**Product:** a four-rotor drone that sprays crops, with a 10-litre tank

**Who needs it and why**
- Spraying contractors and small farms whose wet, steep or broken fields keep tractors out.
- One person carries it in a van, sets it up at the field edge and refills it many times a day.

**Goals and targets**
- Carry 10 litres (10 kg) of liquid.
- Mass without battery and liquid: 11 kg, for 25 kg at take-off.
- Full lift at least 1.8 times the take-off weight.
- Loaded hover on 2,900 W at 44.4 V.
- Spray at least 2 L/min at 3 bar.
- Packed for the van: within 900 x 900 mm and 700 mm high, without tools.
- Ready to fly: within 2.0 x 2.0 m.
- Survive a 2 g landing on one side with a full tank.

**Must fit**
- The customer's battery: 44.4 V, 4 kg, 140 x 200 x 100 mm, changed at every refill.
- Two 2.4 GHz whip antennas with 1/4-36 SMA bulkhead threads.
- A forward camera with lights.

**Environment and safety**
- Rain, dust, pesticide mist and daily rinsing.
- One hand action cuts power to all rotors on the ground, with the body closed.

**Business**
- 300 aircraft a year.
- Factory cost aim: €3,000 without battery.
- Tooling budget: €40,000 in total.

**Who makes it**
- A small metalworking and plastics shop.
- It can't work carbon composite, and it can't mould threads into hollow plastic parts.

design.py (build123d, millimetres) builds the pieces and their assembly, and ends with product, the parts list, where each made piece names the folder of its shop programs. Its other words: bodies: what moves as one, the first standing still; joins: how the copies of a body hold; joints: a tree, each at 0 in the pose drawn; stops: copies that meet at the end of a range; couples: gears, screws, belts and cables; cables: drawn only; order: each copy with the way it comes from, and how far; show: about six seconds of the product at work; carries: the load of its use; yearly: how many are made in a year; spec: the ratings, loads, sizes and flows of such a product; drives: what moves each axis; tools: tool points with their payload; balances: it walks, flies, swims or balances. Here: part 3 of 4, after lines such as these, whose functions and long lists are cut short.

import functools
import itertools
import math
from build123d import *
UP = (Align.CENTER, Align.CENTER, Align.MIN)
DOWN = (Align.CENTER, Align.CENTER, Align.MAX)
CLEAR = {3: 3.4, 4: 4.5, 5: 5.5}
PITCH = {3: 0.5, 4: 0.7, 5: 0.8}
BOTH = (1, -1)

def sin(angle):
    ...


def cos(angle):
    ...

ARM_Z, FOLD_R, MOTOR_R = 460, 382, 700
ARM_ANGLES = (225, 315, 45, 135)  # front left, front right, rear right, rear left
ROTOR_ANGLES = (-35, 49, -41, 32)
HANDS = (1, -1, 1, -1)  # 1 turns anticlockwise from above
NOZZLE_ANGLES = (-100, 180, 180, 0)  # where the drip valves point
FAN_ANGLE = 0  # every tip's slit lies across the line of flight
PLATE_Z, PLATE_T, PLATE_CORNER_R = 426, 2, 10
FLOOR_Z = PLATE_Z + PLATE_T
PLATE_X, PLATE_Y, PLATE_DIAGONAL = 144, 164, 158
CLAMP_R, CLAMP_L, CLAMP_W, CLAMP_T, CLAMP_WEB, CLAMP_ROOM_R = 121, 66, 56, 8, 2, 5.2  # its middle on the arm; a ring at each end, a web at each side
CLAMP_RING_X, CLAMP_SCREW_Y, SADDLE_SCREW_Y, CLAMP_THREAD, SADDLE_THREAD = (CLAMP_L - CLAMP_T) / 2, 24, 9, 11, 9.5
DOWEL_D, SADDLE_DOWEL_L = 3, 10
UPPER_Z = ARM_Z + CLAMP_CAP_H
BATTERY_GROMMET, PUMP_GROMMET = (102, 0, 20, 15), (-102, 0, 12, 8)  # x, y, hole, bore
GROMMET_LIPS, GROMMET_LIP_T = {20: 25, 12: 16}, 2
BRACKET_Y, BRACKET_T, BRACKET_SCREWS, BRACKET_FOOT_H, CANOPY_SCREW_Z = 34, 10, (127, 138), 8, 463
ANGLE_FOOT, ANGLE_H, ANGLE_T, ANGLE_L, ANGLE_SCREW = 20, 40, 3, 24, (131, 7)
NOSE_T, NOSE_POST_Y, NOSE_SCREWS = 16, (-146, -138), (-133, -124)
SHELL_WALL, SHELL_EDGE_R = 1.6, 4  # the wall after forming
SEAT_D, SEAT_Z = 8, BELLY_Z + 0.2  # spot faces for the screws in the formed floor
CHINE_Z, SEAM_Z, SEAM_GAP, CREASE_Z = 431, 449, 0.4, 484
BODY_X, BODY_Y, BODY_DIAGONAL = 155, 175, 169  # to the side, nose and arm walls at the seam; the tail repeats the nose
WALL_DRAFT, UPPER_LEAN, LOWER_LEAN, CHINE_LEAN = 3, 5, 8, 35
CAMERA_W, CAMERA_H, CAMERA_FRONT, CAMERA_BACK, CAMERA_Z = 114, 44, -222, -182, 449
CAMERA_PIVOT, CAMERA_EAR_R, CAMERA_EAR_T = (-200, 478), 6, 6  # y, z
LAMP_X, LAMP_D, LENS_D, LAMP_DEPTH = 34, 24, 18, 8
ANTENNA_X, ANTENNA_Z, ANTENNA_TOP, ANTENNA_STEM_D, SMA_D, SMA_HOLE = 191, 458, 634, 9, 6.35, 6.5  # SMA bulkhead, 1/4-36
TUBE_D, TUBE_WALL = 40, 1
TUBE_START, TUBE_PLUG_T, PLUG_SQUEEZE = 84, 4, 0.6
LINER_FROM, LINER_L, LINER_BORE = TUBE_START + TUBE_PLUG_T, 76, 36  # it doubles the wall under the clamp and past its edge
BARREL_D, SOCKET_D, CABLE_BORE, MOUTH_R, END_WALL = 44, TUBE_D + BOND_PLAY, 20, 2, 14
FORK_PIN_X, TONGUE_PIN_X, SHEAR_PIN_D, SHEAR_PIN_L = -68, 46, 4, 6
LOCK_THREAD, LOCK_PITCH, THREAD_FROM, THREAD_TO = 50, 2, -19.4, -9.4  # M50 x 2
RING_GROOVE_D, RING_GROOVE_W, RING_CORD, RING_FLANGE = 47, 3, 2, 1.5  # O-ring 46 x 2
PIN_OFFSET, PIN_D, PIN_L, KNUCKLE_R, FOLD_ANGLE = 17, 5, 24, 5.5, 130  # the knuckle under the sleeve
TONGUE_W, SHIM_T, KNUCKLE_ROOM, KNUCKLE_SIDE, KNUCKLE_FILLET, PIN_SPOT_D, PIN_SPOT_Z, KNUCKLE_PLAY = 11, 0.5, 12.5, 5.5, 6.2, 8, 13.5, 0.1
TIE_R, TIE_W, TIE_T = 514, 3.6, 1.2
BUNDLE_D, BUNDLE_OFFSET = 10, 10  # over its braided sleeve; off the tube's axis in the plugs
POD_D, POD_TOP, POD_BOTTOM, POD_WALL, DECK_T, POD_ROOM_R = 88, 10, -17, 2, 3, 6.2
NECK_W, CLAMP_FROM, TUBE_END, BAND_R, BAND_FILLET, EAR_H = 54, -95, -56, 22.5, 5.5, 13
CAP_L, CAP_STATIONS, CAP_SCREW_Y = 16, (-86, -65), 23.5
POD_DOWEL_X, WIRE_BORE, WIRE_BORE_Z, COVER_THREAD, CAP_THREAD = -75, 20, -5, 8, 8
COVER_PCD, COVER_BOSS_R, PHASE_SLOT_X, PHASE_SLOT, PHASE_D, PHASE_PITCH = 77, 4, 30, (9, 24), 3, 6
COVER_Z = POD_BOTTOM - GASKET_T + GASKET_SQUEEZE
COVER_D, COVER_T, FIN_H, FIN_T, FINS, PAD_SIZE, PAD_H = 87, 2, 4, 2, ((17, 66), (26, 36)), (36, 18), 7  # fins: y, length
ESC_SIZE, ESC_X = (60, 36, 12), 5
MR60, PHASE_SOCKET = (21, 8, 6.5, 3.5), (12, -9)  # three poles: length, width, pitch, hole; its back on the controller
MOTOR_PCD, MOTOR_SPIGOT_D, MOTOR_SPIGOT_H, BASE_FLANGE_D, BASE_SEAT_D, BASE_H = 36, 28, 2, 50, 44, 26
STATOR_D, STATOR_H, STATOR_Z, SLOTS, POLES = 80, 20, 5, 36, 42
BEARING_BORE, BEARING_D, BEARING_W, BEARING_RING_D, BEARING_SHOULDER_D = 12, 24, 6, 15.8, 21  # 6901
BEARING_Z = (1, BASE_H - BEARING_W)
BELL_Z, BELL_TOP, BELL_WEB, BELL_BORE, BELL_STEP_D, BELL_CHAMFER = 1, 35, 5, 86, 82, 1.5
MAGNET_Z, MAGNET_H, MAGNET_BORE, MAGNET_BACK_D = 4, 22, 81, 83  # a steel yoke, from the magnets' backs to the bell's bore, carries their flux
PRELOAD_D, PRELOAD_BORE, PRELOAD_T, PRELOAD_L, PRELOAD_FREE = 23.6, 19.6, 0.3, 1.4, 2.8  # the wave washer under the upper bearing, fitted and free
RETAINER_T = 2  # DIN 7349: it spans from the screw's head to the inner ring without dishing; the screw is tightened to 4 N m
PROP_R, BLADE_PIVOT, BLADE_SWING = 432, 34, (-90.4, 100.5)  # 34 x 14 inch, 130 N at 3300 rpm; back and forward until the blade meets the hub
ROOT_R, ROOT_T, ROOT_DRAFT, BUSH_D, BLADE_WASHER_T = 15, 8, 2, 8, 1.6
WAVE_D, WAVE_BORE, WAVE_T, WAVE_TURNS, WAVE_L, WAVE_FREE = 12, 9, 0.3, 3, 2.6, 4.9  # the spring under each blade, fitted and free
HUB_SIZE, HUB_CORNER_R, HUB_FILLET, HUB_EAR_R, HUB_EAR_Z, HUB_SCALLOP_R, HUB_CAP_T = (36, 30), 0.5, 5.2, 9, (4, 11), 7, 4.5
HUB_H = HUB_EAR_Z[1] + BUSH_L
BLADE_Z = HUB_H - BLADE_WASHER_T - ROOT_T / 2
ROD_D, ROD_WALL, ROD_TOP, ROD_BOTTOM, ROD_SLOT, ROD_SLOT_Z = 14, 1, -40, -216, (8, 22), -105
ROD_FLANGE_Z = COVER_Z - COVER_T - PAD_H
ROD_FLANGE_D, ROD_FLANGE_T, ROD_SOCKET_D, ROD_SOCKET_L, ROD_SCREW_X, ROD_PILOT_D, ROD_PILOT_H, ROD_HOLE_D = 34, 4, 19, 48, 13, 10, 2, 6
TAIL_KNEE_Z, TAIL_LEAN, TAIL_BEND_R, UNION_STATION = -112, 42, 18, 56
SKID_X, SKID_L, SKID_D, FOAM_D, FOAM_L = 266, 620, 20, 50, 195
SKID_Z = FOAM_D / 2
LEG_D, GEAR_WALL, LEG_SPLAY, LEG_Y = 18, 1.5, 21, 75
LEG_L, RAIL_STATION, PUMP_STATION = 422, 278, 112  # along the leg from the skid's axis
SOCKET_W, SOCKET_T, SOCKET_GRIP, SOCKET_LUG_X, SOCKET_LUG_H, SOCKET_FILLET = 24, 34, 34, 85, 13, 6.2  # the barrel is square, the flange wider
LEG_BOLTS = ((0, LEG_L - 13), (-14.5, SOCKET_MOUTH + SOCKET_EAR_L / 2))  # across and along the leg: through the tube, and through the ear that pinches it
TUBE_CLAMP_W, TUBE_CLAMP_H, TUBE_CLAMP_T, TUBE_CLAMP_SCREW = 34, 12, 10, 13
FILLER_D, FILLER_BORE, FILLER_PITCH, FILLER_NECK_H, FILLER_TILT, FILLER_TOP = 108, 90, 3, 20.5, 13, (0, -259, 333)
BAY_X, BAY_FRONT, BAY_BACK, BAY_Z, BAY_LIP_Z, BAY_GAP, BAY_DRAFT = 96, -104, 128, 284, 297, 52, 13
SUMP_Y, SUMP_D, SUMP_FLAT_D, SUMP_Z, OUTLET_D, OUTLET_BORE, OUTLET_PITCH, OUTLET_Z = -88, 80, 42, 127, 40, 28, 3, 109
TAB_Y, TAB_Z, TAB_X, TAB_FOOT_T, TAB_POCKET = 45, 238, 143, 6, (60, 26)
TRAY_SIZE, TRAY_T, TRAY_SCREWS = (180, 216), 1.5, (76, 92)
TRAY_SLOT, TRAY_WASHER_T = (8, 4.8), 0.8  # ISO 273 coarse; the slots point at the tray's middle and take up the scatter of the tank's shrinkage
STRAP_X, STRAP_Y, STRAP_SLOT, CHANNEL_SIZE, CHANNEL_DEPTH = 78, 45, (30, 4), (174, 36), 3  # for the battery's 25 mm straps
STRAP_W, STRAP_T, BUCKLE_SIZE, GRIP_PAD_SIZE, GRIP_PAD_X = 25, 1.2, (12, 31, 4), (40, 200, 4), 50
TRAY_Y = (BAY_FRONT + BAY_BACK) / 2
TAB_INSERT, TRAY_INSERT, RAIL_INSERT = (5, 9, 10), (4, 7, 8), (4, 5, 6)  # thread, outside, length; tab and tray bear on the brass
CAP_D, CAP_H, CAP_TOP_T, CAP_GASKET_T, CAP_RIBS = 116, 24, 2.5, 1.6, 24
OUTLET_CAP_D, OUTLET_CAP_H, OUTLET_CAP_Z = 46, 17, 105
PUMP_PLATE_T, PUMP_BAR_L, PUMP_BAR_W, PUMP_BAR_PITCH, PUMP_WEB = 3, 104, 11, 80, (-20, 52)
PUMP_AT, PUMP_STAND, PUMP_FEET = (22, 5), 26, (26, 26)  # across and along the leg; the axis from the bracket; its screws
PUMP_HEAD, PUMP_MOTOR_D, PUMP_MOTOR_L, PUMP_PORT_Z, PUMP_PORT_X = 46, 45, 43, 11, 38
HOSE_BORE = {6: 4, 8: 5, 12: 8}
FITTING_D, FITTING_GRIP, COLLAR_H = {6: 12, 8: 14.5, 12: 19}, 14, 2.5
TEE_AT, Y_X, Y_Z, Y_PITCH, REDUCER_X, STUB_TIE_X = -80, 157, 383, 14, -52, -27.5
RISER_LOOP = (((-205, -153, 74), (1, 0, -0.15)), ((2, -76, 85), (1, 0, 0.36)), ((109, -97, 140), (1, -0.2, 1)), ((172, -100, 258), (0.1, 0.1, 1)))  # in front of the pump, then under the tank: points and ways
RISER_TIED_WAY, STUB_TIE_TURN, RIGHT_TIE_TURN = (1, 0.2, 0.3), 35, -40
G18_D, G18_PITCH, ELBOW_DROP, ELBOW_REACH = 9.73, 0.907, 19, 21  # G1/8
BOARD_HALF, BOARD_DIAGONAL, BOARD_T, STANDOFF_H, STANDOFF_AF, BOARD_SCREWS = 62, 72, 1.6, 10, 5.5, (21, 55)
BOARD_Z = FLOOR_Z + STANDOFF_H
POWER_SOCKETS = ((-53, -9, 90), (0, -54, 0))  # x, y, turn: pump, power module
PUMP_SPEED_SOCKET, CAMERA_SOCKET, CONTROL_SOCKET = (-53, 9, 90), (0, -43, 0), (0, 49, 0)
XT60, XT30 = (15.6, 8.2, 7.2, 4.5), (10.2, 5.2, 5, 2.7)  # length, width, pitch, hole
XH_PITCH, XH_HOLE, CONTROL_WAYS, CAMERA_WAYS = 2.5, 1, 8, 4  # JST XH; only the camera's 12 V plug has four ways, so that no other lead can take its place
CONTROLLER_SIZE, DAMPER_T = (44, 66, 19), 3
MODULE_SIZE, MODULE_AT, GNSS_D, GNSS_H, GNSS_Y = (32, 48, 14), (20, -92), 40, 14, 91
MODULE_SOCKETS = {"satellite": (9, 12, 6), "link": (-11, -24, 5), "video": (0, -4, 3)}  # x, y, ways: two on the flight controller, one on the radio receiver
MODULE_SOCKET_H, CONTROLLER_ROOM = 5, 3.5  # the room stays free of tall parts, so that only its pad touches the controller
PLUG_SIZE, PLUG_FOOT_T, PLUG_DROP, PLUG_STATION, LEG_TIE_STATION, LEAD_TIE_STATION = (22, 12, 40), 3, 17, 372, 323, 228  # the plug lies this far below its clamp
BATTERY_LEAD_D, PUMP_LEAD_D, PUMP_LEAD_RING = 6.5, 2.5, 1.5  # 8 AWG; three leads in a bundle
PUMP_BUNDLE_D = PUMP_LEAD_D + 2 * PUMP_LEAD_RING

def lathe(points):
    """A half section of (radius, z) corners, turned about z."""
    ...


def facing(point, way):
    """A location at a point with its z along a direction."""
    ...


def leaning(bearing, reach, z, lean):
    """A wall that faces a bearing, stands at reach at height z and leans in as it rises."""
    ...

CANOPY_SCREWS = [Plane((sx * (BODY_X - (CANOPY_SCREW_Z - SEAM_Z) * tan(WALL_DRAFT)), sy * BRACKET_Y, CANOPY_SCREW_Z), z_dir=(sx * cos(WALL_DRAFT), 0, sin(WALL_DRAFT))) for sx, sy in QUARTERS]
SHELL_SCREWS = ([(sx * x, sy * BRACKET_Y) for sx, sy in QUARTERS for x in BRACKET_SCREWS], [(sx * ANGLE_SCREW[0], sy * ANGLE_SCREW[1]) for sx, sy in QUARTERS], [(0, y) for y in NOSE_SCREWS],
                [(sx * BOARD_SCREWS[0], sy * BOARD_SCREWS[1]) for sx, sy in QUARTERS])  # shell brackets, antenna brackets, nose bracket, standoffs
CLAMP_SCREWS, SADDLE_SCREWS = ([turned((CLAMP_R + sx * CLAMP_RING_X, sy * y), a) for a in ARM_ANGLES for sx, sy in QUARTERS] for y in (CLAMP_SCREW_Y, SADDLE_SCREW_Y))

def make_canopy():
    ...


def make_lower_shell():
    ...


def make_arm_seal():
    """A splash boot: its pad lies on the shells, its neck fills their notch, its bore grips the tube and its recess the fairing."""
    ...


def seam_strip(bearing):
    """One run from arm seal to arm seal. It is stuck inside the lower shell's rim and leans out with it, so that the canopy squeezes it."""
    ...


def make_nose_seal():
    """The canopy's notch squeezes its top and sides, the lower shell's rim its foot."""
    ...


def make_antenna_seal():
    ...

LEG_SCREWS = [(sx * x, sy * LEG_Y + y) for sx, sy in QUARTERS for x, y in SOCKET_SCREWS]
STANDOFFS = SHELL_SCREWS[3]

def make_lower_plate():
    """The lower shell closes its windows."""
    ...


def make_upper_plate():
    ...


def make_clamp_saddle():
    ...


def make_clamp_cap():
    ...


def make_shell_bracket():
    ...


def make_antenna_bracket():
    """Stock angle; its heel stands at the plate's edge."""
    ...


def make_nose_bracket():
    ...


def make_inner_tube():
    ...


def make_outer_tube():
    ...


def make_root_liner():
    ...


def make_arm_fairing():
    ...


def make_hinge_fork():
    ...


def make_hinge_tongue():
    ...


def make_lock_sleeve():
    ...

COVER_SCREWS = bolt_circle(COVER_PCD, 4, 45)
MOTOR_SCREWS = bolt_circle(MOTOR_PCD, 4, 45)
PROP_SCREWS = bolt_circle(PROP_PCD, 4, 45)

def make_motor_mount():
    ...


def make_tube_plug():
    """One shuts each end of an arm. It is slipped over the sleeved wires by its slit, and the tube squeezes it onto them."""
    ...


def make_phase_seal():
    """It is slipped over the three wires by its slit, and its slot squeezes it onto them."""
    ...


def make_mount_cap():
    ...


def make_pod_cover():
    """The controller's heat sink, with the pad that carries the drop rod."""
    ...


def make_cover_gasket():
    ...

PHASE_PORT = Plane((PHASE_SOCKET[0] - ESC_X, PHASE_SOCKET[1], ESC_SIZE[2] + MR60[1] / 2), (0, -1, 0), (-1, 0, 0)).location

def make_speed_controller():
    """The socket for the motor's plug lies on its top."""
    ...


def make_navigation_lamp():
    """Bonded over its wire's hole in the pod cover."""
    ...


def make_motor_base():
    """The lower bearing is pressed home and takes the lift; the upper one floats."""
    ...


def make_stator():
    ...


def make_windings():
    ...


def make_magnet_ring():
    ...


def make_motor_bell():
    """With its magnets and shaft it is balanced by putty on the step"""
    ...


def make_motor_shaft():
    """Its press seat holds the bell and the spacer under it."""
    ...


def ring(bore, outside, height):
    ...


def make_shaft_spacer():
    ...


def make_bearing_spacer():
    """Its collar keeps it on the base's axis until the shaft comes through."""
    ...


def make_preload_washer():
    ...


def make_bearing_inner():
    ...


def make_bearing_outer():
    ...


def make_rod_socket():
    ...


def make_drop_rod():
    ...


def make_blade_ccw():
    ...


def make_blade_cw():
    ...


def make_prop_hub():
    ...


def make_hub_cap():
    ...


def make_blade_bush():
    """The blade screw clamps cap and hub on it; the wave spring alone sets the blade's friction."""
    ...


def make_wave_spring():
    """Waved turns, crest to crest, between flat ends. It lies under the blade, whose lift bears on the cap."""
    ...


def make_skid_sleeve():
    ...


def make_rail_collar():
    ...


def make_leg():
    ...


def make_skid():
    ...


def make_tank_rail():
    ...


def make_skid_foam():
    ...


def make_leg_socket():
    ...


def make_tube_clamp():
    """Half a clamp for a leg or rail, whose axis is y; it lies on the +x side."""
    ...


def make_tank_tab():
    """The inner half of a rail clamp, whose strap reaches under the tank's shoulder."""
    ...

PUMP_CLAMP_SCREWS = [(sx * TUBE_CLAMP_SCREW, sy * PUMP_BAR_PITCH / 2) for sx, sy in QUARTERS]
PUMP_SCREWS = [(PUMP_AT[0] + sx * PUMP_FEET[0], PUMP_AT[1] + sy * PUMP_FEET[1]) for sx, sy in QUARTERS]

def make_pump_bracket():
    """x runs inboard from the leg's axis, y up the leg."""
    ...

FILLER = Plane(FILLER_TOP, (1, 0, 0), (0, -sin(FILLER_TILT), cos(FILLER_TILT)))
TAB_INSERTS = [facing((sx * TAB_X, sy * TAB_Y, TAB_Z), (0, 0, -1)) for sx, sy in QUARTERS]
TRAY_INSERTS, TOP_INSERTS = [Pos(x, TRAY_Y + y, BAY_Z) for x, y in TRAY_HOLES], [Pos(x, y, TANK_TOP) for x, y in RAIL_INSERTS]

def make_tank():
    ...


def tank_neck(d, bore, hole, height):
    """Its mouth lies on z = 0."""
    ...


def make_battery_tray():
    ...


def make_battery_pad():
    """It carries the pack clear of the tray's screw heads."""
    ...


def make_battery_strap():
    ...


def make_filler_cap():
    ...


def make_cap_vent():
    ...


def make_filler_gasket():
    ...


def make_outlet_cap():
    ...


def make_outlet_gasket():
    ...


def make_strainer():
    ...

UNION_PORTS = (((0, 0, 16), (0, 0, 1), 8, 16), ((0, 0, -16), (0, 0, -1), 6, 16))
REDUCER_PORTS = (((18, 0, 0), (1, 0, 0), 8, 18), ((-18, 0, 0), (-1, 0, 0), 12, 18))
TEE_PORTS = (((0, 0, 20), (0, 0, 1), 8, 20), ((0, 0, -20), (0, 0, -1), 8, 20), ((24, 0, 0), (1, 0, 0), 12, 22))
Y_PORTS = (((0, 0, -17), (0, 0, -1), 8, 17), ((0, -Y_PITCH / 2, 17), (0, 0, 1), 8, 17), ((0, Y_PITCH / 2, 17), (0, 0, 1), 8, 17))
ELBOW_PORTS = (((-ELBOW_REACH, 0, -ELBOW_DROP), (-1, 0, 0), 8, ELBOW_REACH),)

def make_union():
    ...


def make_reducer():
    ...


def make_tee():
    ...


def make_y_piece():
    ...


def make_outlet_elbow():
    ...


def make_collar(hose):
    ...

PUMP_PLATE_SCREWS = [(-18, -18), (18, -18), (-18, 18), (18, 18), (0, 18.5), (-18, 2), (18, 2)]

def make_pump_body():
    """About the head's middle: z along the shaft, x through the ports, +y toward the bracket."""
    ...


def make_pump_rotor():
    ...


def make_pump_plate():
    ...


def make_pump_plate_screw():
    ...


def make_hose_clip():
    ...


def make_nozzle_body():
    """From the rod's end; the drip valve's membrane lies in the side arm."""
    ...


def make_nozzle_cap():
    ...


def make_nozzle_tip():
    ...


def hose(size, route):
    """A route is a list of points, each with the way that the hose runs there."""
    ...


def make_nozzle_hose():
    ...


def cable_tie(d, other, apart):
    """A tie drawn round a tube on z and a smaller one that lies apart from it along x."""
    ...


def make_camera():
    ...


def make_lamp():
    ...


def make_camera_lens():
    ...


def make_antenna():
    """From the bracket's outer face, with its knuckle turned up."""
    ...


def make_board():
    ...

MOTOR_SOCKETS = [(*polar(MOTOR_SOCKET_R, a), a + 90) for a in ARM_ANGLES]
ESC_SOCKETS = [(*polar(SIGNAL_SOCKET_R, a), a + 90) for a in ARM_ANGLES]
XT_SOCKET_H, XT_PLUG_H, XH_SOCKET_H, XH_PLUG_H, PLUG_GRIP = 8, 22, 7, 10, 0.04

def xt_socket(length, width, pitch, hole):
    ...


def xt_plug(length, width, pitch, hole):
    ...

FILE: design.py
def xh_socket(ways):
    length = (ways - 1) * XH_PITCH + 4.9
    with BuildPart() as socket:
        Box(length, 5.75, XH_SOCKET_H, align=UP)
        with Locations((0, 0, 2)):
            Box(length - 1.6, 4.1, XH_SOCKET_H, align=UP, mode=Mode.SUBTRACT)
        with GridLocations(XH_PITCH, 0, ways, 1):
            Box(0.6, 0.6, BOARD_T + 1, align=DOWN)
    return socket.part


def xh_plug(ways):
    with BuildPart() as plug:
        with Locations((0, 0, 2)):
            Box((ways - 1) * XH_PITCH + 3.3, 4.1 + PLUG_GRIP, XH_PLUG_H - 2, align=UP)
    return plug.part


def cased_module(size, *sockets):
    with BuildPart() as case:
        with BuildSketch():
            RectangleRounded(*size[:2], 4)
        extrude(amount=size[2])
        chamfer(case.faces().sort_by(Axis.Z)[-1].edges(), 1)
        for x, y, ways in (MODULE_SOCKETS[name] for name in sockets):
            with Locations((x, y, size[2])):
                Box((ways - 1) * XH_PITCH + 3.3, 4.1, MODULE_SOCKET_H, align=DOWN, mode=Mode.SUBTRACT)
    return case.part


def make_damping_pad():
    with BuildPart() as pad:
        Box(CONTROLLER_SIZE[0] - 6, CONTROLLER_SIZE[1] - 6, DAMPER_T, align=UP)
    return pad.part


def make_gnss():
    return lathe([(0, 0), (GNSS_D / 2, 0), (GNSS_D / 2, GNSS_H - 4), (GNSS_D / 2 - 4, GNSS_H), (0, GNSS_H)])


def make_battery_plug():
    """Its poles open toward -z; its foot lies on a tube clamp."""
    width, thick, length = PLUG_SIZE
    with BuildPart() as plug:
        with BuildSketch():
            SlotOverall(width, thick)
        extrude(amount=length / 2, both=True)
        with Locations((0, thick / 2, 0)):
            Box(PLUG_DROP + TUBE_CLAMP_T / 2, PLUG_FOOT_T, TUBE_CLAMP_W, align=(Align.MIN, Align.MAX, Align.CENTER))
        with Locations([facing((PLUG_DROP, 0, side * TUBE_CLAMP_SCREW), (0, 1, 0)) for side in BOTH]):
            Hole(CLEAR[3] / 2)
        with Locations((0, 0, -length / 2)):
            with GridLocations(11, 0, 2, 1):
                Cylinder(3.5, 14, align=UP, mode=Mode.SUBTRACT)
    return plug.part


def make_grommet(hole, bore):
    """The panel's upper face lies on z = 0."""
    with BuildPart() as grommet:
        with Locations((0, 0, GROMMET_LIP_T / 2), (0, 0, -PLATE_T - GROMMET_LIP_T / 2)):
            Cylinder(GROMMET_LIPS[hole] / 2, GROMMET_LIP_T)
        fillet(grommet.edges().filter_by(GeomType.CIRCLE), 0.4 * GROMMET_LIP_T)
        Cylinder(hole / 2, PLATE_T, align=DOWN)
        Hole(bore / 2)
        fillet(grommet.edges().filter_by(GeomType.CIRCLE).filter_by(lambda e: abs(e.radius - bore / 2) < 0.01), 0.2 * GROMMET_LIP_T)
    return grommet.part


def make_standoff():
    with BuildPart() as standoff:
        Cylinder(0.59 * STANDOFF_AF, STANDOFF_H, align=UP)
        chamfer(standoff.edges().filter_by(GeomType.CIRCLE), 0.08 * STANDOFF_AF)
        with BuildSketch():
            RegularPolygon(STANDOFF_AF / 2, 6, major_radius=False, rotation=30)
        extrude(amount=STANDOFF_H, mode=Mode.INTERSECT)
        Hole(1.5)
    return standoff.part


# ================================================================ standard parts
def hex_socket(across, top, depth):
    with BuildPart() as socket:
        with BuildSketch(Plane.XY.offset(top)):
            RegularPolygon(across / 2, 6, major_radius=False)
        extrude(amount=-depth)
    return socket.part


def screw(head, d, length, across):
    with BuildPart() as part:
        add(lathe([(0, -length), (0.38 * d, -length), (d / 2, 0.12 * d - length), *head, (0, head[-1][1])]))
        add(hex_socket(across, head[-1][1], 0.4 * d), mode=Mode.SUBTRACT)
    return part.part


@functools.cache
def cap_screw(d, length):
    """ISO 4762"""
    r = {3: 5.5, 4: 7, 5: 8.5}[d] / 2
    return screw([(d / 2, 0), (r, 0), (r, 0.9 * d), (0.9 * r, d)], d, length, {3: 2.5, 4: 3, 5: 4}[d])


@functools.cache
def button_screw(d, length):
    """ISO 7380"""
    r, h = 0.95 * d, 0.55 * d
    return screw([(d / 2, 0), (r, 0), (r, 0.15 * h), (0.9 * r, 0.4 * h), (0.45 * r, h)], d, length, {3: 2, 4: 2.5, 5: 3}[d])


def hexagon(across, height, bore):
    with BuildPart() as part:
        with BuildSketch():
            RegularPolygon(across / 2, 6, major_radius=False)
        extrude(amount=height)
        Hole(bore / 2)
    return part.part


def lock_nut(d):
    """ISO 10511"""
    across = {3: 5.5, 4: 7}[d]
    with BuildPart() as nut:
        add(hexagon(across, 0.8 * d, d))
        add(lathe([(d / 2, 0.8 * d), (0.47 * across, 0.8 * d), (0.4 * across, d + 1), (d / 2, d + 1)]))
    return nut.part


def dowel(d, length):
    """ISO 2338"""
    c = d / 10
    return lathe([(0, 0), (d / 2 - c, 0), (d / 2, c), (d / 2, length - c), (d / 2 - c, length), (0, length)])


def make_hinge_pin():
    """ISO 8752. It springs against the tongue's eye, and this friction, about 2 N m, holds the arm where it is put."""
    with BuildPart() as pin:
        Cylinder(PIN_D / 2, PIN_L, align=DOWN)
        chamfer(pin.edges().filter_by(GeomType.CIRCLE), 1, 0.5)
        Hole(PIN_D / 2 - 1)
        Box(0.6, PIN_D, PIN_L, align=(Align.CENTER, Align.MAX, Align.MAX), mode=Mode.SUBTRACT)
    return pin.part


def make_insert(d, outside, length):
    return lathe([(d / 2, -length), (outside / 2, -length), (outside / 2, 0), (d / 2, 0)])


def make_o_ring():
    with BuildPart() as o_ring:
        Torus((RING_GROOVE_D + RING_CORD) / 2 - 0.2, RING_CORD / 2)
    return o_ring.part


# ================================================================ places
HERE, FLIP = [Location()], Rot(180, 0, 0)
X, Y, Z = Vector(1, 0, 0), Vector(0, 1, 0), Vector(0, 0, 1)


def each(frames, *places):
    return [frame * place for frame in frames for place in places]


def heads(points, z, way=1):
    """Screws whose heads bear at z and face up, or with -1 down."""
    return [facing((x, y, z), (0, 0, way)) for x, y in points]


def station(place, point, way):
    """A point and a way, given in a place, as they lie in the product."""
    at = (place * Pos(point)).position
    return at, ((place * Pos(point) * Pos(way)).position - at).normalized()


def on_seam(bearing, wall):
    """On the inside of the canopy's wall that faces a bearing, with y up the wall and z out through it."""
    point, normal = leaning(bearing, wall - SHELL_WALL, SEAM_Z, WALL_DRAFT)
    return Plane(point, (-sin(bearing), cos(bearing), 0), normal).location


def backward(route):
    return [(point, -way) for point, way in reversed(route)]


def out_of(place, port, depth=FITTING_GRIP):
    """The straight end of a hose that leaves a fitting's port."""
    mouth, way = Vector(port[0]), Vector(port[1])
    return [station(place, mouth - way * depth, way), station(place, mouth + way * (COLLAR_H + 1), way)]


def collars(frames, ports, size):
    return each(frames, *[facing(mouth, way) for mouth, way, hose_size, _ in ports if hose_size == size])


SIDES = [Rot(0, 0, 0), Rot(0, 0, 180)]  # right, left
ARMS = [Pos(0, 0, ARM_Z) * Rot(0, 0, a) for a in ARM_ANGLES]
CLAMPS = each(ARMS, Pos(CLAMP_R, 0, 0))
ROOT_PLUGS = each(ARMS, Plane.YZ.offset(TUBE_START).location * Rot(0, 0, 180))
HINGES = each(ARMS, Pos(FOLD_R, 0, 0))
PODS = each(ARMS, Pos(MOTOR_R, 0, 0))
MOUNT_CAPS = each(PODS, *[Pos(x, 0, 0) for x in CAP_STATIONS])
ESCS = each(PODS, Pos(ESC_X, 0, COVER_Z))
MOTORS = each(PODS, Pos(0, 0, POD_TOP))
ROTORS = [motor * Rot(0, 0, angle - a) for motor, angle, a in zip(MOTORS, ROTOR_ANGLES, ARM_ANGLES)]
HUBS = each(ROTORS, Pos(0, 0, BELL_TOP))
PIVOTS = each(HUBS, *each(SIDES, Pos(BLADE_PIVOT, 0, 0)))
BLADES = {hand: [pivot * Pos(0, 0, BLADE_Z) for k, pivot in enumerate(PIVOTS) if HANDS[k // 2] == hand] for hand in BOTH}
NOZZLES = [pod * Pos(0, 0, ROD_BOTTOM) * Rot(0, 0, angle - a) for pod, angle, a in zip(PODS, NOZZLE_ANGLES, ARM_ANGLES)]
NOZZLE_TIPS = [nozzle * Rot(0, 0, FAN_ANGLE - angle) for nozzle, angle in zip(NOZZLES, NOZZLE_ANGLES)]
UNIONS = each(PODS, Pos(0, 0, TAIL_KNEE_Z) * Rot(0, -TAIL_LEAN, 0) * Pos(0, 0, UNION_STATION))
ANTENNAS = each(SIDES, Pos(PLATE_X, 0, ANTENNA_Z))
GEARS = each(SIDES, Pos(SKID_X, 0, SKID_Z) * Rot(0, -LEG_SPLAY, 0))
LEGS = each(GEARS, Pos(0, LEG_Y, 0), Pos(0, -LEG_Y, 0))  # rear right, front right, front left, rear left
RAIL_CLAMPS = each(GEARS, Pos(0, TAB_Y, RAIL_STATION), Pos(0, -TAB_Y, RAIL_STATION))
PUMP_MOUNT = LEGS[2] * Plane((0, TUBE_CLAMP_H, PUMP_STATION), -X, Y).location
PUMP_CLAMPS = [PUMP_MOUNT * Pos(0, side * PUMP_BAR_PITCH / 2, -TUBE_CLAMP_H) * Rot(0, turn, 0) for turn in (-90, 90) for side in BOTH]
PUMP = PUMP_MOUNT * Plane((*PUMP_AT, PUMP_PLATE_T + PUMP_STAND), X, Y).location
TEE = PUMP * Pos(TEE_AT, 0, PUMP_PORT_Z)
OUTLET = Pos(0, SUMP_Y, OUTLET_CAP_Z)
REDUCER = OUTLET * Pos(REDUCER_X, 0, -ELBOW_DROP)
Y_PIECES = [Pos(side * Y_X, -LEG_Y, Y_Z) for side in (-1, 1)]
BOARD_TOP = BOARD_Z + BOARD_T
CONTROLLER = Pos(0, 0, BOARD_TOP + DAMPER_T)

POWER_MODULE, RECEIVER = (Pos(side * MODULE_AT[0], MODULE_AT[1], FLOOR_Z) for side in BOTH)
GNSS = Pos(0, GNSS_Y, UPPER_Z + PLATE_T)
PLUG_CLAMP = LEGS[1] * Pos(0, 0, PLUG_STATION)
PLUG = PLUG_CLAMP * Plane((-TUBE_CLAMP_H - PLUG_SIZE[1] / 2, 0, -PLUG_DROP), Z, Y).location  # inboard of the leg; the battery's plug comes from the open front
MODULE_PLUGS = {name: case * Pos(*MODULE_SOCKETS[name][:2], height - MODULE_SOCKET_H - 2)
                for name, case, height in (("satellite", CONTROLLER, CONTROLLER_SIZE[2]), ("link", CONTROLLER, CONTROLLER_SIZE[2]), ("video", RECEIVER, MODULE_SIZE[2]))}
STRAPS = [Pos(0, TRAY_Y + side * STRAP_Y, BAY_Z) for side in BOTH]
XT60S, XT30S, ESC_HEADERS, PUMP_HEADER, CAMERA_HEADER, CONTROL_HEADER = (
    [Pos(x, y, BOARD_TOP) * Rot(0, 0, turn) for x, y, turn in sockets] for sockets in (MOTOR_SOCKETS, POWER_SOCKETS, ESC_SOCKETS, [PUMP_SPEED_SOCKET], [CAMERA_SOCKET], [CONTROL_SOCKET]))

HOSE_OFF, LEAD_OFF, STUB_TIE_APART = (LEG_D + 8) / 2, (LEG_D + PUMP_BUNDLE_D) / 2, 12  # between the axes that a tie holds
LEAD_TIE = LEGS[2] * Pos(0, 0, LEAD_TIE_STATION) * Rot(0, 0, -90)
RELIEF_Z = FLOOR_Z + GROMMET_LIP_T + 3.1  # a tie on the leads lies on each grommet and takes a pull from outside
LEG_TIES = [leg * Pos(0, 0, LEG_TIE_STATION) * Rot(0, 0, turn) for leg, turn in ((LEGS[2], 0), (LEGS[1], RIGHT_TIE_TURN))]
STUB_TIE = OUTLET * Pos(STUB_TIE_X, 0, -ELBOW_DROP) * Rot(0, 90, 0) * Rot(0, 0, STUB_TIE_TURN)
PUMP_PORTS = [((side * PUMP_PORT_X, 0, PUMP_PORT_Z), (side, 0, 0)) for side in BOTH]  # inlet, outlet
BARB_L = PUMP_PORT_X - PUMP_HEAD / 2 - 1


def make_outlet_stub():
    return hose(8, [out_of(OUTLET, ELBOW_PORTS[0])[0], backward(out_of(REDUCER, REDUCER_PORTS[0]))[-1]])


def make_suction_hose():
    return hose(12, out_of(REDUCER, REDUCER_PORTS[1]) + backward(out_of(PUMP, PUMP_PORTS[0], BARB_L)))


def make_pressure_stub():
    return hose(12, [out_of(PUMP, PUMP_PORTS[1], BARB_L)[0], backward(out_of(TEE, TEE_PORTS[2]))[-1]])


def make_left_riser():
    return hose(8, [*out_of(TEE, TEE_PORTS[0]), station(LEG_TIES[0], (HOSE_OFF, 0, -4), Z), station(LEG_TIES[0], (HOSE_OFF, 0, 4), Z), *backward(out_of(Y_PIECES[0], Y_PORTS[0]))])


def make_right_riser():
    front, *rising = ((Vector(point), Vector(way).normalized()) for point, way in RISER_LOOP)
    tied = station(STUB_TIE, (STUB_TIE_APART, 0, 0), Z)[0], Vector(RISER_TIED_WAY).normalized()
    return hose(8, [*out_of(TEE, TEE_PORTS[1]), front, tied, *rising, station(LEG_TIES[1], (HOSE_OFF, 0, 0), Z), *backward(out_of(Y_PIECES[1], Y_PORTS[0]))])


def copies(piece, places):
    return [place * piece for place in places]


if __name__ == "__main__":
    assembly = Compound(children=[
        Pos(0, 0, PLATE_Z) * make_lower_plate(),  # Lower plate-1
        Pos(0, 0, UPPER_Z) * make_upper_plate(),  # Upper plate-1
        Location() * make_canopy(),  # Canopy-1
        Location() * make_lower_shell(),  # Lower shell-1
        *copies(seam_strip(0), SIDES),  # Side strip
        *copies(seam_strip(-90), SIDES),  # End strip
        on_seam(-90, BODY_Y) * make_nose_seal(),  # Nose seal-1
        *copies(make_antenna_seal(), each(SIDES, on_seam(0, BODY_X))),  # Antenna seal
        *copies(make_clamp_saddle(), CLAMPS),  # Clamp saddle
        *copies(make_clamp_cap(), each(CLAMPS, FLIP)),  # Clamp cap
        *copies(dowel(DOWEL_D, SADDLE_DOWEL_L), each(CLAMPS, Pos(-CLAMP_RING_X, 0, -LINER_BORE / 2 - SADDLE_DOWEL_L))),  # Saddle dowel
        *copies(button_screw(4, 10), heads(SADDLE_SCREWS, PLATE_Z, -1)),  # Saddle screw
        *copies(cap_screw(4, 35), heads(CLAMP_SCREWS, UPPER_Z + PLATE_T)),  # Clamp screw
        *copies(make_shell_bracket(), each(SIDES, Pos(0, BRACKET_Y, 0), Pos(0, -BRACKET_Y, 0))),  # Shell bracket
        *copies(button_screw(3, 12), heads(SHELL_SCREWS[0] + SHELL_SCREWS[2], SEAT_Z, -1)),  # Bracket screw
        *copies(button_screw(3, 8), [plane.location for plane in CANOPY_SCREWS]),  # Canopy screw
        *copies(make_antenna_bracket(), each(SIDES, Pos(PLATE_X, 0, FLOOR_Z) * Rot(0, 0, 180))),  # Antenna bracket
        *copies(button_screw(3, 8), heads(SHELL_SCREWS[1], SEAT_Z, -1)),  # Antenna bracket screw
        *copies(make_antenna(), ANTENNAS),  # Antenna
        *copies(hexagon(8, 2, SMA_D), each(ANTENNAS, facing((-ANGLE_T, 0, 0), -X))),  # Antenna nut
        Location() * make_nose_bracket(),  # Nose bracket-1
        Location() * make_camera(),  # Camera-1
        facing((0, CAMERA_FRONT, CAMERA_Z), -Y) * make_camera_lens(),  # Camera lens-1
        *copies(make_lamp(), [facing((side * LAMP_X, CAMERA_FRONT, CAMERA_Z), -Y) for side in BOTH]),  # Headlamp
        facing((NOSE_T / 2 + CAMERA_EAR_T, *CAMERA_PIVOT), X) * cap_screw(4, 35),  # Camera bolt-1
        facing((-NOSE_T / 2 - CAMERA_EAR_T, *CAMERA_PIVOT), -X) * lock_nut(4),  # Camera nut-1
        Pos(*BATTERY_GROMMET[:2], FLOOR_Z) * make_grommet(*BATTERY_GROMMET[2:]),  # Battery lead grommet-1
        Pos(*PUMP_GROMMET[:2], FLOOR_Z) * make_grommet(*PUMP_GROMMET[2:]),  # Pump lead grommet-1
        *copies(make_standoff(), heads(STANDOFFS, FLOOR_Z)),  # Standoff
        *copies(button_screw(3, 8), heads(STANDOFFS, SEAT_Z, -1)),  # Standoff screw
        Pos(0, 0, BOARD_Z) * make_board(),  # Distribution board-1
        *copies(button_screw(3, 6), heads(STANDOFFS, BOARD_TOP)),  # Board screw
        *copies(xt_socket(*XT60), XT60S),  # Motor socket
        *copies(xt_plug(*XT60), each(XT60S, Pos(0, 0, XT_SOCKET_H))),  # Motor plug
        *copies(xt_socket(*XT30), XT30S),  # Power socket
        *copies(xt_plug(*XT30), each(XT30S, Pos(0, 0, XT_SOCKET_H))),  # Power plug
        *copies(xh_socket(2), ESC_HEADERS + PUMP_HEADER),  # Signal socket
        *copies(xh_plug(2), ESC_HEADERS + PUMP_HEADER),  # Signal plug
        *copies(xh_socket(CAMERA_WAYS), CAMERA_HEADER),  # Camera socket
        *copies(xh_plug(CAMERA_WAYS), CAMERA_HEADER),  # Camera plug
        *copies(xh_socket(CONTROL_WAYS), CONTROL_HEADER),  # Control socket
        *copies(xh_plug(CONTROL_WAYS), CONTROL_HEADER),  # Control plug
        Pos(0, 0, BOARD_TOP) * make_damping_pad(),  # Damping pad-1
        CONTROLLER * cased_module(CONTROLLER_SIZE, "satellite", "link"),  # Flight controller-1
        POWER_MODULE * cased_module(MODULE_SIZE),  # Power module-1
        RECEIVER * cased_module(MODULE_SIZE, "video"),  # Radio receiver-1
        GNSS * make_gnss(),  # Satellite receiver-1
        PLUG * make_battery_plug(),  # Battery plug-1
        *copies(cap_screw(3, 32), [PLUG_CLAMP * facing((TUBE_CLAMP_H, side * TUBE_CLAMP_SCREW, 0), X) for side in BOTH]),  # Plug clamp screw
        *copies(lock_nut(3), [PLUG_CLAMP * facing((-TUBE_CLAMP_H - PLUG_FOOT_T, side * TUBE_CLAMP_SCREW, 0), -X) for side in BOTH]),  # Plug clamp nut
        MODULE_PLUGS["satellite"] * xh_plug(MODULE_SOCKETS["satellite"][2]),  # Satellite plug-1
        MODULE_PLUGS["link"] * xh_plug(MODULE_SOCKETS["link"][2]),  # Link plug-1
        MODULE_PLUGS["video"] * xh_plug(MODULE_SOCKETS["video"][2]),  # Video plug-1
        *copies(make_arm_seal(), each(ARMS, Plane.YZ.offset(BODY_DIAGONAL).location)),  # Arm seal
        *copies(make_inner_tube(), ARMS),  # Inner tube
        *copies(make_root_liner(), ARMS),  # Root liner
        *copies(make_arm_fairing(), ARMS),  # Arm fairing
        *copies(make_outer_tube(), ARMS),  # Outer tube
        *copies(make_hinge_fork(), HINGES),  # Hinge fork
        *copies(make_hinge_tongue(), HINGES),  # Hinge tongue
        *copies(dowel(SHEAR_PIN_D, SHEAR_PIN_L), each(HINGES, *[facing((x, -BARREL_D / 2, 0), Y) for x in (FORK_PIN_X, TONGUE_PIN_X)])),  # Shear pin
        *copies(make_hinge_pin(), each(HINGES, Pos(0, PIN_OFFSET, PIN_L / 2) * Rot(0, 0, 90))),  # Hinge pin
        *copies(ring(PIN_D, 10, SHIM_T), each(HINGES, *[facing((0, PIN_OFFSET, side * TONGUE_W / 2), side * Z) for side in BOTH])),  # Hinge shim
        *copies(make_o_ring(), each(HINGES, facing((THREAD_FROM - RING_GROOVE_W / 2, 0, 0), X))),  # Sleeve O-ring
        *copies(make_lock_sleeve(), HINGES),  # Lock sleeve
        *copies(make_tube_plug(), each(PODS, Plane.YZ.offset(TUBE_END + PLUG_SQUEEZE - TUBE_PLUG_T).location) + ROOT_PLUGS),  # Tube plug
        *copies(cable_tie(BUNDLE_D, BUNDLE_D / 2, BUNDLE_D / 4 + 0.5), each(ROOT_PLUGS, Pos(0, -BUNDLE_OFFSET, -3.1))),  # Arm relief tie
        *copies(make_motor_mount(), PODS),  # Motor mount
        *copies(make_phase_seal(), each(PODS, Pos(PHASE_SLOT_X, 0, POD_TOP - DECK_T))),  # Phase seal
        *copies(dowel(DOWEL_D, 5), each(PODS, Pos(POD_DOWEL_X, 0, -BAND_R))),  # Mount dowel
        *copies(make_mount_cap(), each(MOUNT_CAPS, FLIP)),  # Mount cap
        *copies(cap_screw(3, 20), each(MOUNT_CAPS, *heads([(0, side * CAP_SCREW_Y) for side in BOTH], EAR_H))),  # Mount cap screw
        *copies(make_cover_gasket(), each(PODS, Pos(0, 0, COVER_Z))),  # Cover gasket
        *copies(make_pod_cover(), each(PODS, Pos(0, 0, COVER_Z))),  # Pod cover
        *copies(button_screw(3, 10), each(PODS, *heads(COVER_SCREWS, COVER_Z - COVER_T, -1))),  # Cover screw
        *copies(make_speed_controller(), ESCS),  # Speed controller
        *copies(xt_plug(*MR60), each(ESCS, PHASE_PORT * Pos(0, 0, XT_SOCKET_H))),  # Phase plug
        *copies(make_navigation_lamp(), PODS),  # Navigation lamp
        *copies(make_motor_base(), MOTORS),  # Motor base
        *copies(cap_screw(4, 12), each(MOTORS, *heads(MOTOR_SCREWS, -DECK_T, -1))),  # Motor screw
        *copies(make_stator(), each(MOTORS, Pos(0, 0, STATOR_Z))),  # Stator
        *copies(make_windings(), each(MOTORS, Pos(0, 0, STATOR_Z + STATOR_H / 2))),  # Windings
        *copies(make_bearing_outer(), each(MOTORS, *[Pos(0, 0, z) for z in BEARING_Z])),  # Bearing outer ring
        *copies(make_preload_washer(), each(MOTORS, Pos(0, 0, BEARING_Z[1] - PRELOAD_L))),  # Preload washer
        *copies(make_bearing_inner(), each(ROTORS, *[Pos(0, 0, z) for z in BEARING_Z])),  # Bearing inner ring
        *copies(make_motor_bell(), ROTORS),  # Motor bell
        *copies(make_magnet_ring(), each(ROTORS, Pos(0, 0, MAGNET_Z))),  # Magnet ring
        *copies(make_motor_shaft(), ROTORS),  # Motor shaft
        *copies(make_shaft_spacer(), each(ROTORS, Pos(0, 0, BASE_H))),  # Shaft spacer
        *copies(make_bearing_spacer(), each(ROTORS, Pos(0, 0, BEARING_Z[0] + BEARING_W))),  # Bearing spacer
        *copies(ring(5.3, 15, RETAINER_T), each(ROTORS, Pos(0, 0, BEARING_Z[0] - RETAINER_T))),  # Retainer washer
        *copies(cap_screw(5, 12), each(ROTORS, *heads([(0, 0)], BEARING_Z[0] - RETAINER_T, -1))),  # Retainer screw
        *copies(make_prop_hub(), HUBS),  # Propeller hub
        *copies(make_hub_cap(), each(HUBS, Pos(0, 0, HUB_H))),  # Hub cap
        *copies(cap_screw(3, 35), each(HUBS, *heads(PROP_SCREWS, HUB_H + HUB_CAP_T))),  # Hub screw
        *copies(make_blade_bush(), each(PIVOTS, Pos(0, 0, HUB_EAR_Z[1]))),  # Blade bush
        *copies(ring(8.4, 16, BLADE_WASHER_T), each(PIVOTS, Pos(0, 0, HUB_EAR_Z[1] + WAVE_L), Pos(0, 0, HUB_H - BLADE_WASHER_T))),  # Friction washer
        *copies(make_wave_spring(), each(PIVOTS, Pos(0, 0, HUB_EAR_Z[1]))),  # Wave spring
        *copies(make_blade_ccw(), BLADES[1]),  # Anticlockwise blade
        *copies(make_blade_cw(), BLADES[-1]),  # Clockwise blade
        *copies(ring(5.3, 10, 1), each(PIVOTS, Pos(0, 0, HUB_H + HUB_CAP_T))),  # Blade screw washer
        *copies(button_screw(5, 25), each(PIVOTS, Pos(0, 0, HUB_H + HUB_CAP_T + 1))),  # Blade screw
        *copies(make_rod_socket(), each(PODS, Pos(0, 0, ROD_FLANGE_Z))),  # Rod socket
        *copies(cap_screw(3, 10), each(PODS, *heads([(side * ROD_SCREW_X, 0) for side in BOTH], ROD_FLANGE_Z - ROD_FLANGE_T, -1))),  # Rod socket screw
        *copies(make_drop_rod(), PODS),  # Drop rod
        *copies(make_nozzle_hose(), PODS),  # Nozzle hose
        *copies(make_nozzle_body(), NOZZLES),  # Nozzle body
        *copies(make_nozzle_tip(), NOZZLE_TIPS),  # Nozzle tip
        *copies(make_nozzle_cap(), NOZZLES),  # Nozzle cap
        *copies(make_union(), UNIONS),  # Union
        *copies(make_collar(8), collars(UNIONS, UNION_PORTS, 8)),  # Union collar 8
        *copies(make_collar(6), collars(UNIONS, UNION_PORTS, 6)),  # Union collar 6
        *copies(cable_tie(TUBE_D, 8, TUBE_D / 2 + 4), each(ARMS, Pos(TIE_R, 0, 0) * Rot(0, 90, 0))),  # Arm tie
        *copies(make_skid(), GEARS),  # Skid
        *copies(make_skid_foam(), each(GEARS, *[Pos(0, side * (SKID_L - FOAM_L) / 2, 0) for side in BOTH])),  # Skid foam
        *copies(make_leg(), LEGS),  # Leg
        *copies(make_skid_sleeve(), each(LEGS, Rot(90, 0, 0))),  # Skid sleeve
        *copies(make_rail_collar(), each(LEGS, Pos(0, 0, RAIL_STATION))),  # Rail collar
        *copies(make_tank_rail(), each(GEARS, Pos(0, 0, RAIL_STATION))),  # Tank rail
        *copies(make_leg_socket(), each(SIDES, Pos(0, LEG_Y, 0), Pos(0, -LEG_Y, 0))),  # Leg socket
        *copies(cap_screw(4, 30), each(LEGS, *[facing((x, SOCKET_W / 2, z), Y) for x, z in LEG_BOLTS])),  # Leg bolt
        *copies(lock_nut(4), each(LEGS, *[facing((x, -SOCKET_W / 2, z), -Y) for x, z in LEG_BOLTS])),  # Leg nut
        *copies(cap_screw(4, 10), heads(LEG_SCREWS, FLOOR_Z)),  # Leg socket screw
        Location() * make_tank(),  # Tank-1
        FILLER.location * tank_neck(FILLER_D, FILLER_BORE + 4, FILLER_BORE, FILLER_NECK_H),  # Filler neck-1
        Pos(0, SUMP_Y, OUTLET_Z) * FLIP * tank_neck(OUTLET_D, OUTLET_BORE + 4, OUTLET_BORE, SUMP_Z - OUTLET_Z),  # Outlet neck-1
        *copies(make_insert(*TAB_INSERT), TAB_INSERTS),  # Tab insert
        *copies(make_insert(*TRAY_INSERT), TRAY_INSERTS),  # Tray insert
        *copies(make_insert(*RAIL_INSERT), TOP_INSERTS),  # Top insert
        *copies(make_tank_tab(), each(SIDES, Pos(0, TAB_Y, 0), Pos(0, -TAB_Y, 0))),  # Tank tab
        *copies(cap_screw(5, 14), each(TAB_INSERTS, Pos(0, 0, TAB_FOOT_T))),  # Tank screw
        *copies(make_tube_clamp(), RAIL_CLAMPS + PUMP_CLAMPS + each([PLUG_CLAMP], *each(SIDES, Rot(90, 0, 0)))),  # Tube clamp
        *copies(cap_screw(3, 20), each(RAIL_CLAMPS, *[facing((TUBE_CLAMP_H, 0, side * TUBE_CLAMP_SCREW), X) for side in BOTH])),  # Rail clamp screw
        Pos(0, TRAY_Y, BAY_Z) * make_battery_tray(),  # Battery tray-1
        *copies(ring(4.3, 9, TRAY_WASHER_T), each(TRAY_INSERTS, Pos(0, 0, TRAY_T))),  # Tray washer
        *copies(button_screw(4, 10), each(TRAY_INSERTS, Pos(0, 0, TRAY_T + TRAY_WASHER_T))),  # Tray screw
        *copies(make_battery_pad(), [Pos(side * GRIP_PAD_X, TRAY_Y, BAY_Z + TRAY_T) for side in BOTH]),  # Battery pad
        *copies(make_battery_strap(), STRAPS),  # Battery strap
        FILLER.location * make_filler_cap(),  # Filler cap-1
        FILLER.location * make_cap_vent(),  # Cap vent-1
        FILLER.location * Pos(0, 0, -0.4) * make_filler_gasket(),  # Filler gasket-1
        OUTLET * make_outlet_cap(),  # Outlet cap-1
        Pos(0, SUMP_Y, OUTLET_Z - CAP_GASKET_T) * make_outlet_gasket(),  # Outlet gasket-1
        OUTLET * make_strainer(),  # Strainer-1
        OUTLET * make_outlet_elbow(),  # Elbow-1
        *copies(make_collar(8), collars([OUTLET], ELBOW_PORTS, 8)),  # Elbow collar
        Location() * make_outlet_stub(),  # Outlet stub-1
        REDUCER * make_reducer(),  # Reducer-1
        *copies(make_collar(8), collars([REDUCER], REDUCER_PORTS, 8)),  # Reducer collar 8
        *copies(make_collar(12), collars([REDUCER], REDUCER_PORTS, 12)),  # Reducer collar 12
        Location() * make_suction_hose(),  # Suction hose-1
        PUMP_MOUNT * make_pump_bracket(),  # Pump bracket-1
        *copies(cap_screw(3, 32), each([PUMP_MOUNT], *heads(PUMP_CLAMP_SCREWS, PUMP_PLATE_T))),  # Pump clamp screw
        *copies(lock_nut(3), each([PUMP_MOUNT], *heads(PUMP_CLAMP_SCREWS, -2 * TUBE_CLAMP_H, -1))),  # Pump clamp nut
        PUMP * make_pump_body(),  # Pump-1
        PUMP * make_pump_rotor(),  # Pump rotor-1
        PUMP * make_pump_plate(),  # Pump head plate-1
        *copies(make_pump_plate_screw(), each([PUMP], *[facing((x, -PUMP_HEAD / 2 - 1.5, z), -Y) for x, z in PUMP_PLATE_SCREWS])),  # Pump head screw
        *copies(cap_screw(3, 8), each([PUMP_MOUNT], *heads(PUMP_SCREWS, PUMP_PLATE_T + 5))),  # Pump screw
        *copies(make_hose_clip(), each([PUMP], *[Plane((side * (PUMP_PORT_X - 7), 0, PUMP_PORT_Z), -Y, X).location for side in BOTH])),  # Hose clip
        Location() * make_pressure_stub(),  # Pressure stub-1
        TEE * make_tee(),  # Tee-1
        *copies(make_collar(8), collars([TEE], TEE_PORTS, 8)),  # Tee collar 8
        *copies(make_collar(12), collars([TEE], TEE_PORTS, 12)),  # Tee collar 12
        Location() * make_left_riser(),  # Left riser-1
        Location() * make_right_riser(),  # Right riser-1
        *copies(make_y_piece(), Y_PIECES),  # Y piece
        *copies(make_collar(8), collars(Y_PIECES, Y_PORTS, 8)),  # Y collar
        *copies(cable_tie(LEG_D, 8, HOSE_OFF), LEG_TIES),  # Leg tie
        STUB_TIE * cable_tie(8, 10, STUB_TIE_APART),  # Stub tie-1
        LEAD_TIE * cable_tie(LEG_D, PUMP_BUNDLE_D, LEAD_OFF),  # Pump lead tie-1
        Pos(BATTERY_GROMMET[0], -BATTERY_LEAD_D / 2, RELIEF_Z) * Rot(0, 0, 90) * cable_tie(BATTERY_LEAD_D, BATTERY_LEAD_D, BATTERY_LEAD_D),  # Battery relief tie-1
        Pos(*PUMP_GROMMET[:2], RELIEF_Z) * Rot(0, 0, 90) * cable_tie(PUMP_BUNDLE_D, PUMP_LEAD_D, PUMP_LEAD_RING + 0.5),  # Pump relief tie-1
    ])


# ================================================================ product
def made(name, material, finish, **more):
    return {name: {"folder": name.lower().replace(" ", "_"), "material": material, "finish": finish, **more}}


def standard(size, *names, finish=None):
    return {name: {"bought": size, **({"finish": finish} if finish else {})} for name in names}

def unit(sold_as, parts, **more):
    """The pieces of one bought unit: name, material, finish, grams, and what else holds for that piece."""
    return {name: {"bought": sold_as, "material": material, "finish": finish, "grams": grams, **more, **dict(*rest)} for name, material, finish, grams, *rest in parts}


def thread(male, d, pitch, start, end):
    return {"male": male, "d": d, "pitch": pitch, "from": list(start), "to": list(end)}


def heavy_insert(name, d, outside, length, grams):
    return unit(f"knurled heat-set insert M{d} x {length}, {outside} outside, brass", [(name, "brass", "brass", grams)], threads=[thread(False, d, PITCH[d], (0, 0, 0), (0, 0, -length))])


def tubing(name, size, grams):
    return unit(f"polyurethane hose {size} x {HOSE_BORE[size]}, clear, 10 bar", [(name, "TPU", "#dcdcd8 plastic", grams)], tube=size)


def fitting(sold_as, name, grams, *collar_names, **more):
    return unit(sold_as, [(name, "PBT-GF30", BLACK, grams, more), *[(collar, "acetal (POM)", BLUE, 0.3) for collar in collar_names]])


def names(name, first=1, last=None):
    return [f"{name}-{k}" for k in range(first, (last or first) + 1)]


def of(name, index, count=1):
    """The copies of a piece that belong to one arm, leg or side, counted from 0."""
    return names(name, index * count + 1, (index + 1) * count)


def listed(vector):
    return [round(v, 4) + 0 for v in vector]


def put(copy_names, way=Z, travel=30, place=HERE[0], **more):
    return {"put": copy_names, "from": listed(station(place, (0, 0, 0), way)[1]), "travel": travel, **more}


def laid(copy_names, how):
    return {"put": copy_names, "in_place": how}


def group(name, steps, way=Z, travel=100, place=HERE[0]):
    return [{"group": name, "steps": steps}, put(["@" + name], way, travel, place)]


def first(copy_names):
    return {"put": copy_names}


ALU, ANODISED, COATED = "aluminium 6061-T6", "black anodised", "black paint"
BLACK, BLUE, NATURAL, ORANGE, DARK_STEEL = "black plastic", "#1c50d8 plastic", "#ebe7dc plastic", "#f0782d paint", "blackened steel"
NECK_THREAD = ((0, 0, -1), (0, 0, CAP_GASKET_T + CAP_TOP_T - CAP_H))
LOCK_ENDS = ((THREAD_TO, 0, 0), (THREAD_FROM, 0, 0))

# Screws without a lock nut are bought with a dry threadlocking patch, which their sizes and the joins leave out
PIECES = {
    **made("Lower plate", "aluminium 7075-T6", ANODISED), **made("Upper plate", "aluminium 7075-T6", ANODISED),
    **made("Canopy", "ABS", ORANGE), **made("Lower shell", "ABS", ORANGE),
    **{key: value for name in ("Arm seal", "Cover gasket", "Tube plug", "Phase seal", "Nose seal", "Antenna seal") for key, value in made(name, "rubber EPDM", "black rubber").items()},
    **{key: value for name in ("Clamp saddle", "Clamp cap", "Shell bracket", "Antenna bracket", "Inner tube", "Outer tube", "Hinge tongue", "Motor mount", "Mount cap", "Pod cover", "Motor base",
                               "Motor bell", "Propeller hub", "Hub cap", "Rod socket", "Drop rod", "Leg socket", "Tank tab", "Tube clamp") for key, value in made(name, ALU, ANODISED).items()},
    **made("Nose bracket", ALU, ORANGE), **made("Root liner", ALU, "aluminium"), **made("Bearing spacer", ALU, "aluminium"), **made("Arm fairing", "PP", BLACK),
    **made("Hinge fork", ALU, ANODISED, threads=[thread(True, LOCK_THREAD, LOCK_PITCH, *LOCK_ENDS)]),
    **made("Lock sleeve", ALU, ANODISED, threads=[thread(False, LOCK_THREAD, LOCK_PITCH, *LOCK_ENDS)]),
    **{key: value for name in ("Motor shaft", "Shaft spacer", "Blade bush") for key, value in made(name, "stainless steel 303", "stainless steel").items()},
    **made("Anticlockwise blade", "PBT-GF30", BLACK), **made("Clockwise blade", "PBT-GF30", BLACK),
    **{key: value for name in ("Skid", "Skid sleeve", "Leg", "Rail collar", "Tank rail") for key, value in made(name, ALU, COATED).items()}, **made("Skid foam", "foam", "#262626 rubber"),
    **made("Tank", "HDPE", NATURAL),
    **unit("spin-weld tank neck 108 x 3", [("Filler neck", "HDPE", NATURAL, 48)], threads=[thread(True, FILLER_D, FILLER_PITCH, (0, 0, -1), (0, 0, -FILLER_NECK_H))]),
    **unit("spin-weld tank neck 40 x 3", [("Outlet neck", "HDPE", NATURAL, 9)], threads=[thread(True, OUTLET_D, OUTLET_PITCH, (0, 0, -1), (0, 0, OUTLET_Z - SUMP_Z))]),
    **made("Battery tray", "aluminium 5052-H32", "#ebe7dc paint"), **made("Pump bracket", "aluminium 5052-H32", ANODISED), **made("Distribution board", "FR4", "green"),
    **standard("ISO2338 3x10", "Saddle dowel"), **standard("ISO2338 3x5", "Mount dowel"), **standard("ISO2338 4x6", "Shear pin"),
    **unit("slotted spring pin ISO 8752 5 x 24, stainless", [("Hinge pin", "stainless spring steel", "stainless steel", 2.2)]),
    **standard("ISO7380 M4x10", "Saddle screw", finish=DARK_STEEL),
    **standard("ISO7380 M3x6", "Board screw"), **standard("ISO7380 M3x8", "Canopy screw", "Antenna bracket screw", "Standoff screw", finish=DARK_STEEL),
    **standard("ISO7380 M3x10", "Cover screw", finish=DARK_STEEL),
    **standard("ISO7380 M3x12", "Bracket screw", finish=DARK_STEEL), **standard("ISO7380 M4x10", "Tray screw"), **standard("ISO7380 M5x25", "Blade screw", finish=DARK_STEEL),
    **standard("ISO4762 M3x8", "Pump screw", finish=DARK_STEEL), **standard("ISO4762 M3x10", "Rod socket screw", finish=DARK_STEEL),
    **standard("ISO4762 M3x20", "Mount cap screw", "Rail clamp screw", finish=DARK_STEEL),
    **standard("ISO4762 M3x32", "Pump clamp screw", "Plug clamp screw", finish=DARK_STEEL), **standard("ISO4762 M3x35", "Hub screw", finish=DARK_STEEL),
    **standard("ISO4762 M4x10", "Leg socket screw"), **standard("ISO4762 M4x12", "Motor screw"),
    **standard("ISO4762 M4x35", "Camera bolt", finish=DARK_STEEL), **standard("ISO4762 M4x30", "Leg bolt", finish=DARK_STEEL), **standard("ISO4762 M4x35", "Clamp screw"),
    **standard("ISO4762 M5x12", "Retainer screw"), **standard("ISO4762 M5x14", "Tank screw"),
    **standard("ISO10511 M3", "Pump clamp nut", "Plug clamp nut", finish=DARK_STEEL), **standard("ISO10511 M4", "Camera nut", "Leg nut", finish=DARK_STEEL),
    **standard("ISO7089 M5", "Blade screw washer", finish=DARK_STEEL), **standard("NYLON M8", "Friction washer", finish=BLACK), **standard("ORING 46x2", "Sleeve O-ring"),
    **standard("ISO7089 M4", "Tray washer"), **standard("INSERT M4x6", "Top insert"), **standard("BEARING 6901", "Bearing outer ring", "Bearing inner ring"),
    **heavy_insert("Tab insert", *TAB_INSERT, 3.7), **heavy_insert("Tray insert", *TRAY_INSERT, 1.8),
    **unit(f"wave spring washer for bearing 6901, {PRELOAD_D} x {PRELOAD_BORE} x {PRELOAD_L} FREE {PRELOAD_FREE}, 35 N", [("Preload washer", "spring steel", "steel", 0.3)], flexible=True),
    **unit("self-adhesive sponge strip 10 x 2, closed-cell EPDM", [("Side strip", "foam", "black rubber", 1), ("End strip", "foam", "black rubber", 1)]),
    **unit("self-adhesive non-slip foam pad 40 x 200 x 4", [("Battery pad", "foam", "#dcdcd8 rubber", 4)]),
    **unit("hook-and-loop battery strap 25 x 700 with buckle, 500 N", [("Battery strap", "fabric", "#dcdcd8 rubber", 16)], flexible=True),
    **unit(f"crest-to-crest wave spring with shim ends {WAVE_D} x {WAVE_BORE} x {WAVE_L} FREE {WAVE_FREE}, 60 N", [("Wave spring", "stainless spring steel", "stainless steel", 0.55)], flexible=True),
    **unit("shim ring 5 x 10 x 0.5, steel, DIN 988", [("Hinge shim", "steel strip, cold rolled", "steel", 0.23)]),
    **unit(f"heavy washer DIN 7349 M5, 15 x {RETAINER_T}, 200 HV, zinc steel", [("Retainer washer", "steel", "zinc steel", 2.4)]),
    **unit("hexagon standoff M3 x 10, female-female, 5.5 across flats, brass", [("Standoff", "brass", "brass", 1.76)], threads=[thread(False, 3, PITCH[3], (0, 0, z), (0, 0, STANDOFF_H / 2)) for z in (0, STANDOFF_H)]),
    **unit("rubber grommet for a 20 mm hole, 20 x 15, 2 mm panel", [("Battery lead grommet", "rubber", "black rubber", 2)]),
    **unit("rubber grommet for a 12 mm hole, 12 x 8, 2 mm panel", [("Pump lead grommet", "rubber", "black rubber", 0.95)]),
    **unit("cable tie 3.6 x 200, nylon, 180 N", [("Arm tie", "PA6", BLACK, 0.8)], flexible=True),
    **unit("cable tie 3.6 x 140, nylon, 180 N", [(name, "PA6", BLACK, 0.5) for name in ("Leg tie", "Arm relief tie", "Stub tie", "Pump lead tie", "Battery relief tie", "Pump relief tie")], flexible=True),
    **unit("wound stator 8020, 36 slots, 100 rpm/V, 44.4 V 2200 W", [("Stator", "electrical steel", "dark grey paint", 240), ("Windings", "copper", "copper", 110)]),
    **unit(f"rotor ring {BELL_BORE} x {MAGNET_BORE} x {MAGNET_H} with {POLES} magnets N45SH", [("Magnet ring", "steel and NdFeB", "steel", 102)]),
    **unit("potted brushless speed controller 44.4 V 80 A, with 12 V lamp output and MR60 socket", [("Speed controller", "potted circuit board", BLACK, 60)]),
    **unit("navigation lamp, LED 12 V 2 W, sealed", [("Navigation lamp", "PC", "clear", 5)]),
    **unit("sealed camera with composite video output and two switched LED lamps, 12 V 8 W", [("Camera", "ABS", BLACK, 85), ("Camera lens", "glass", "#20242a plastic", 6), ("Headlamp", "PC", "chrome", 6)]),
    **unit("whip antenna 2.4 GHz with SMA bulkhead", [("Antenna", "TPE", BLACK, 18)], threads=[thread(True, SMA_D, 0.706, (-10, 0, 0), (-1, 0, 0))]),
    **unit("SMA panel nut 1/4-36", [("Antenna nut", "brass", "brass", 0.4)], threads=[thread(False, SMA_D, 0.706, (0, 0, 0), (0, 0, 2))]),
    **unit("flight controller with six-axis inertial sensor and barometer, 5 V 3 W", [("Flight controller", "cased circuit board", "dark grey plastic", 65)]),
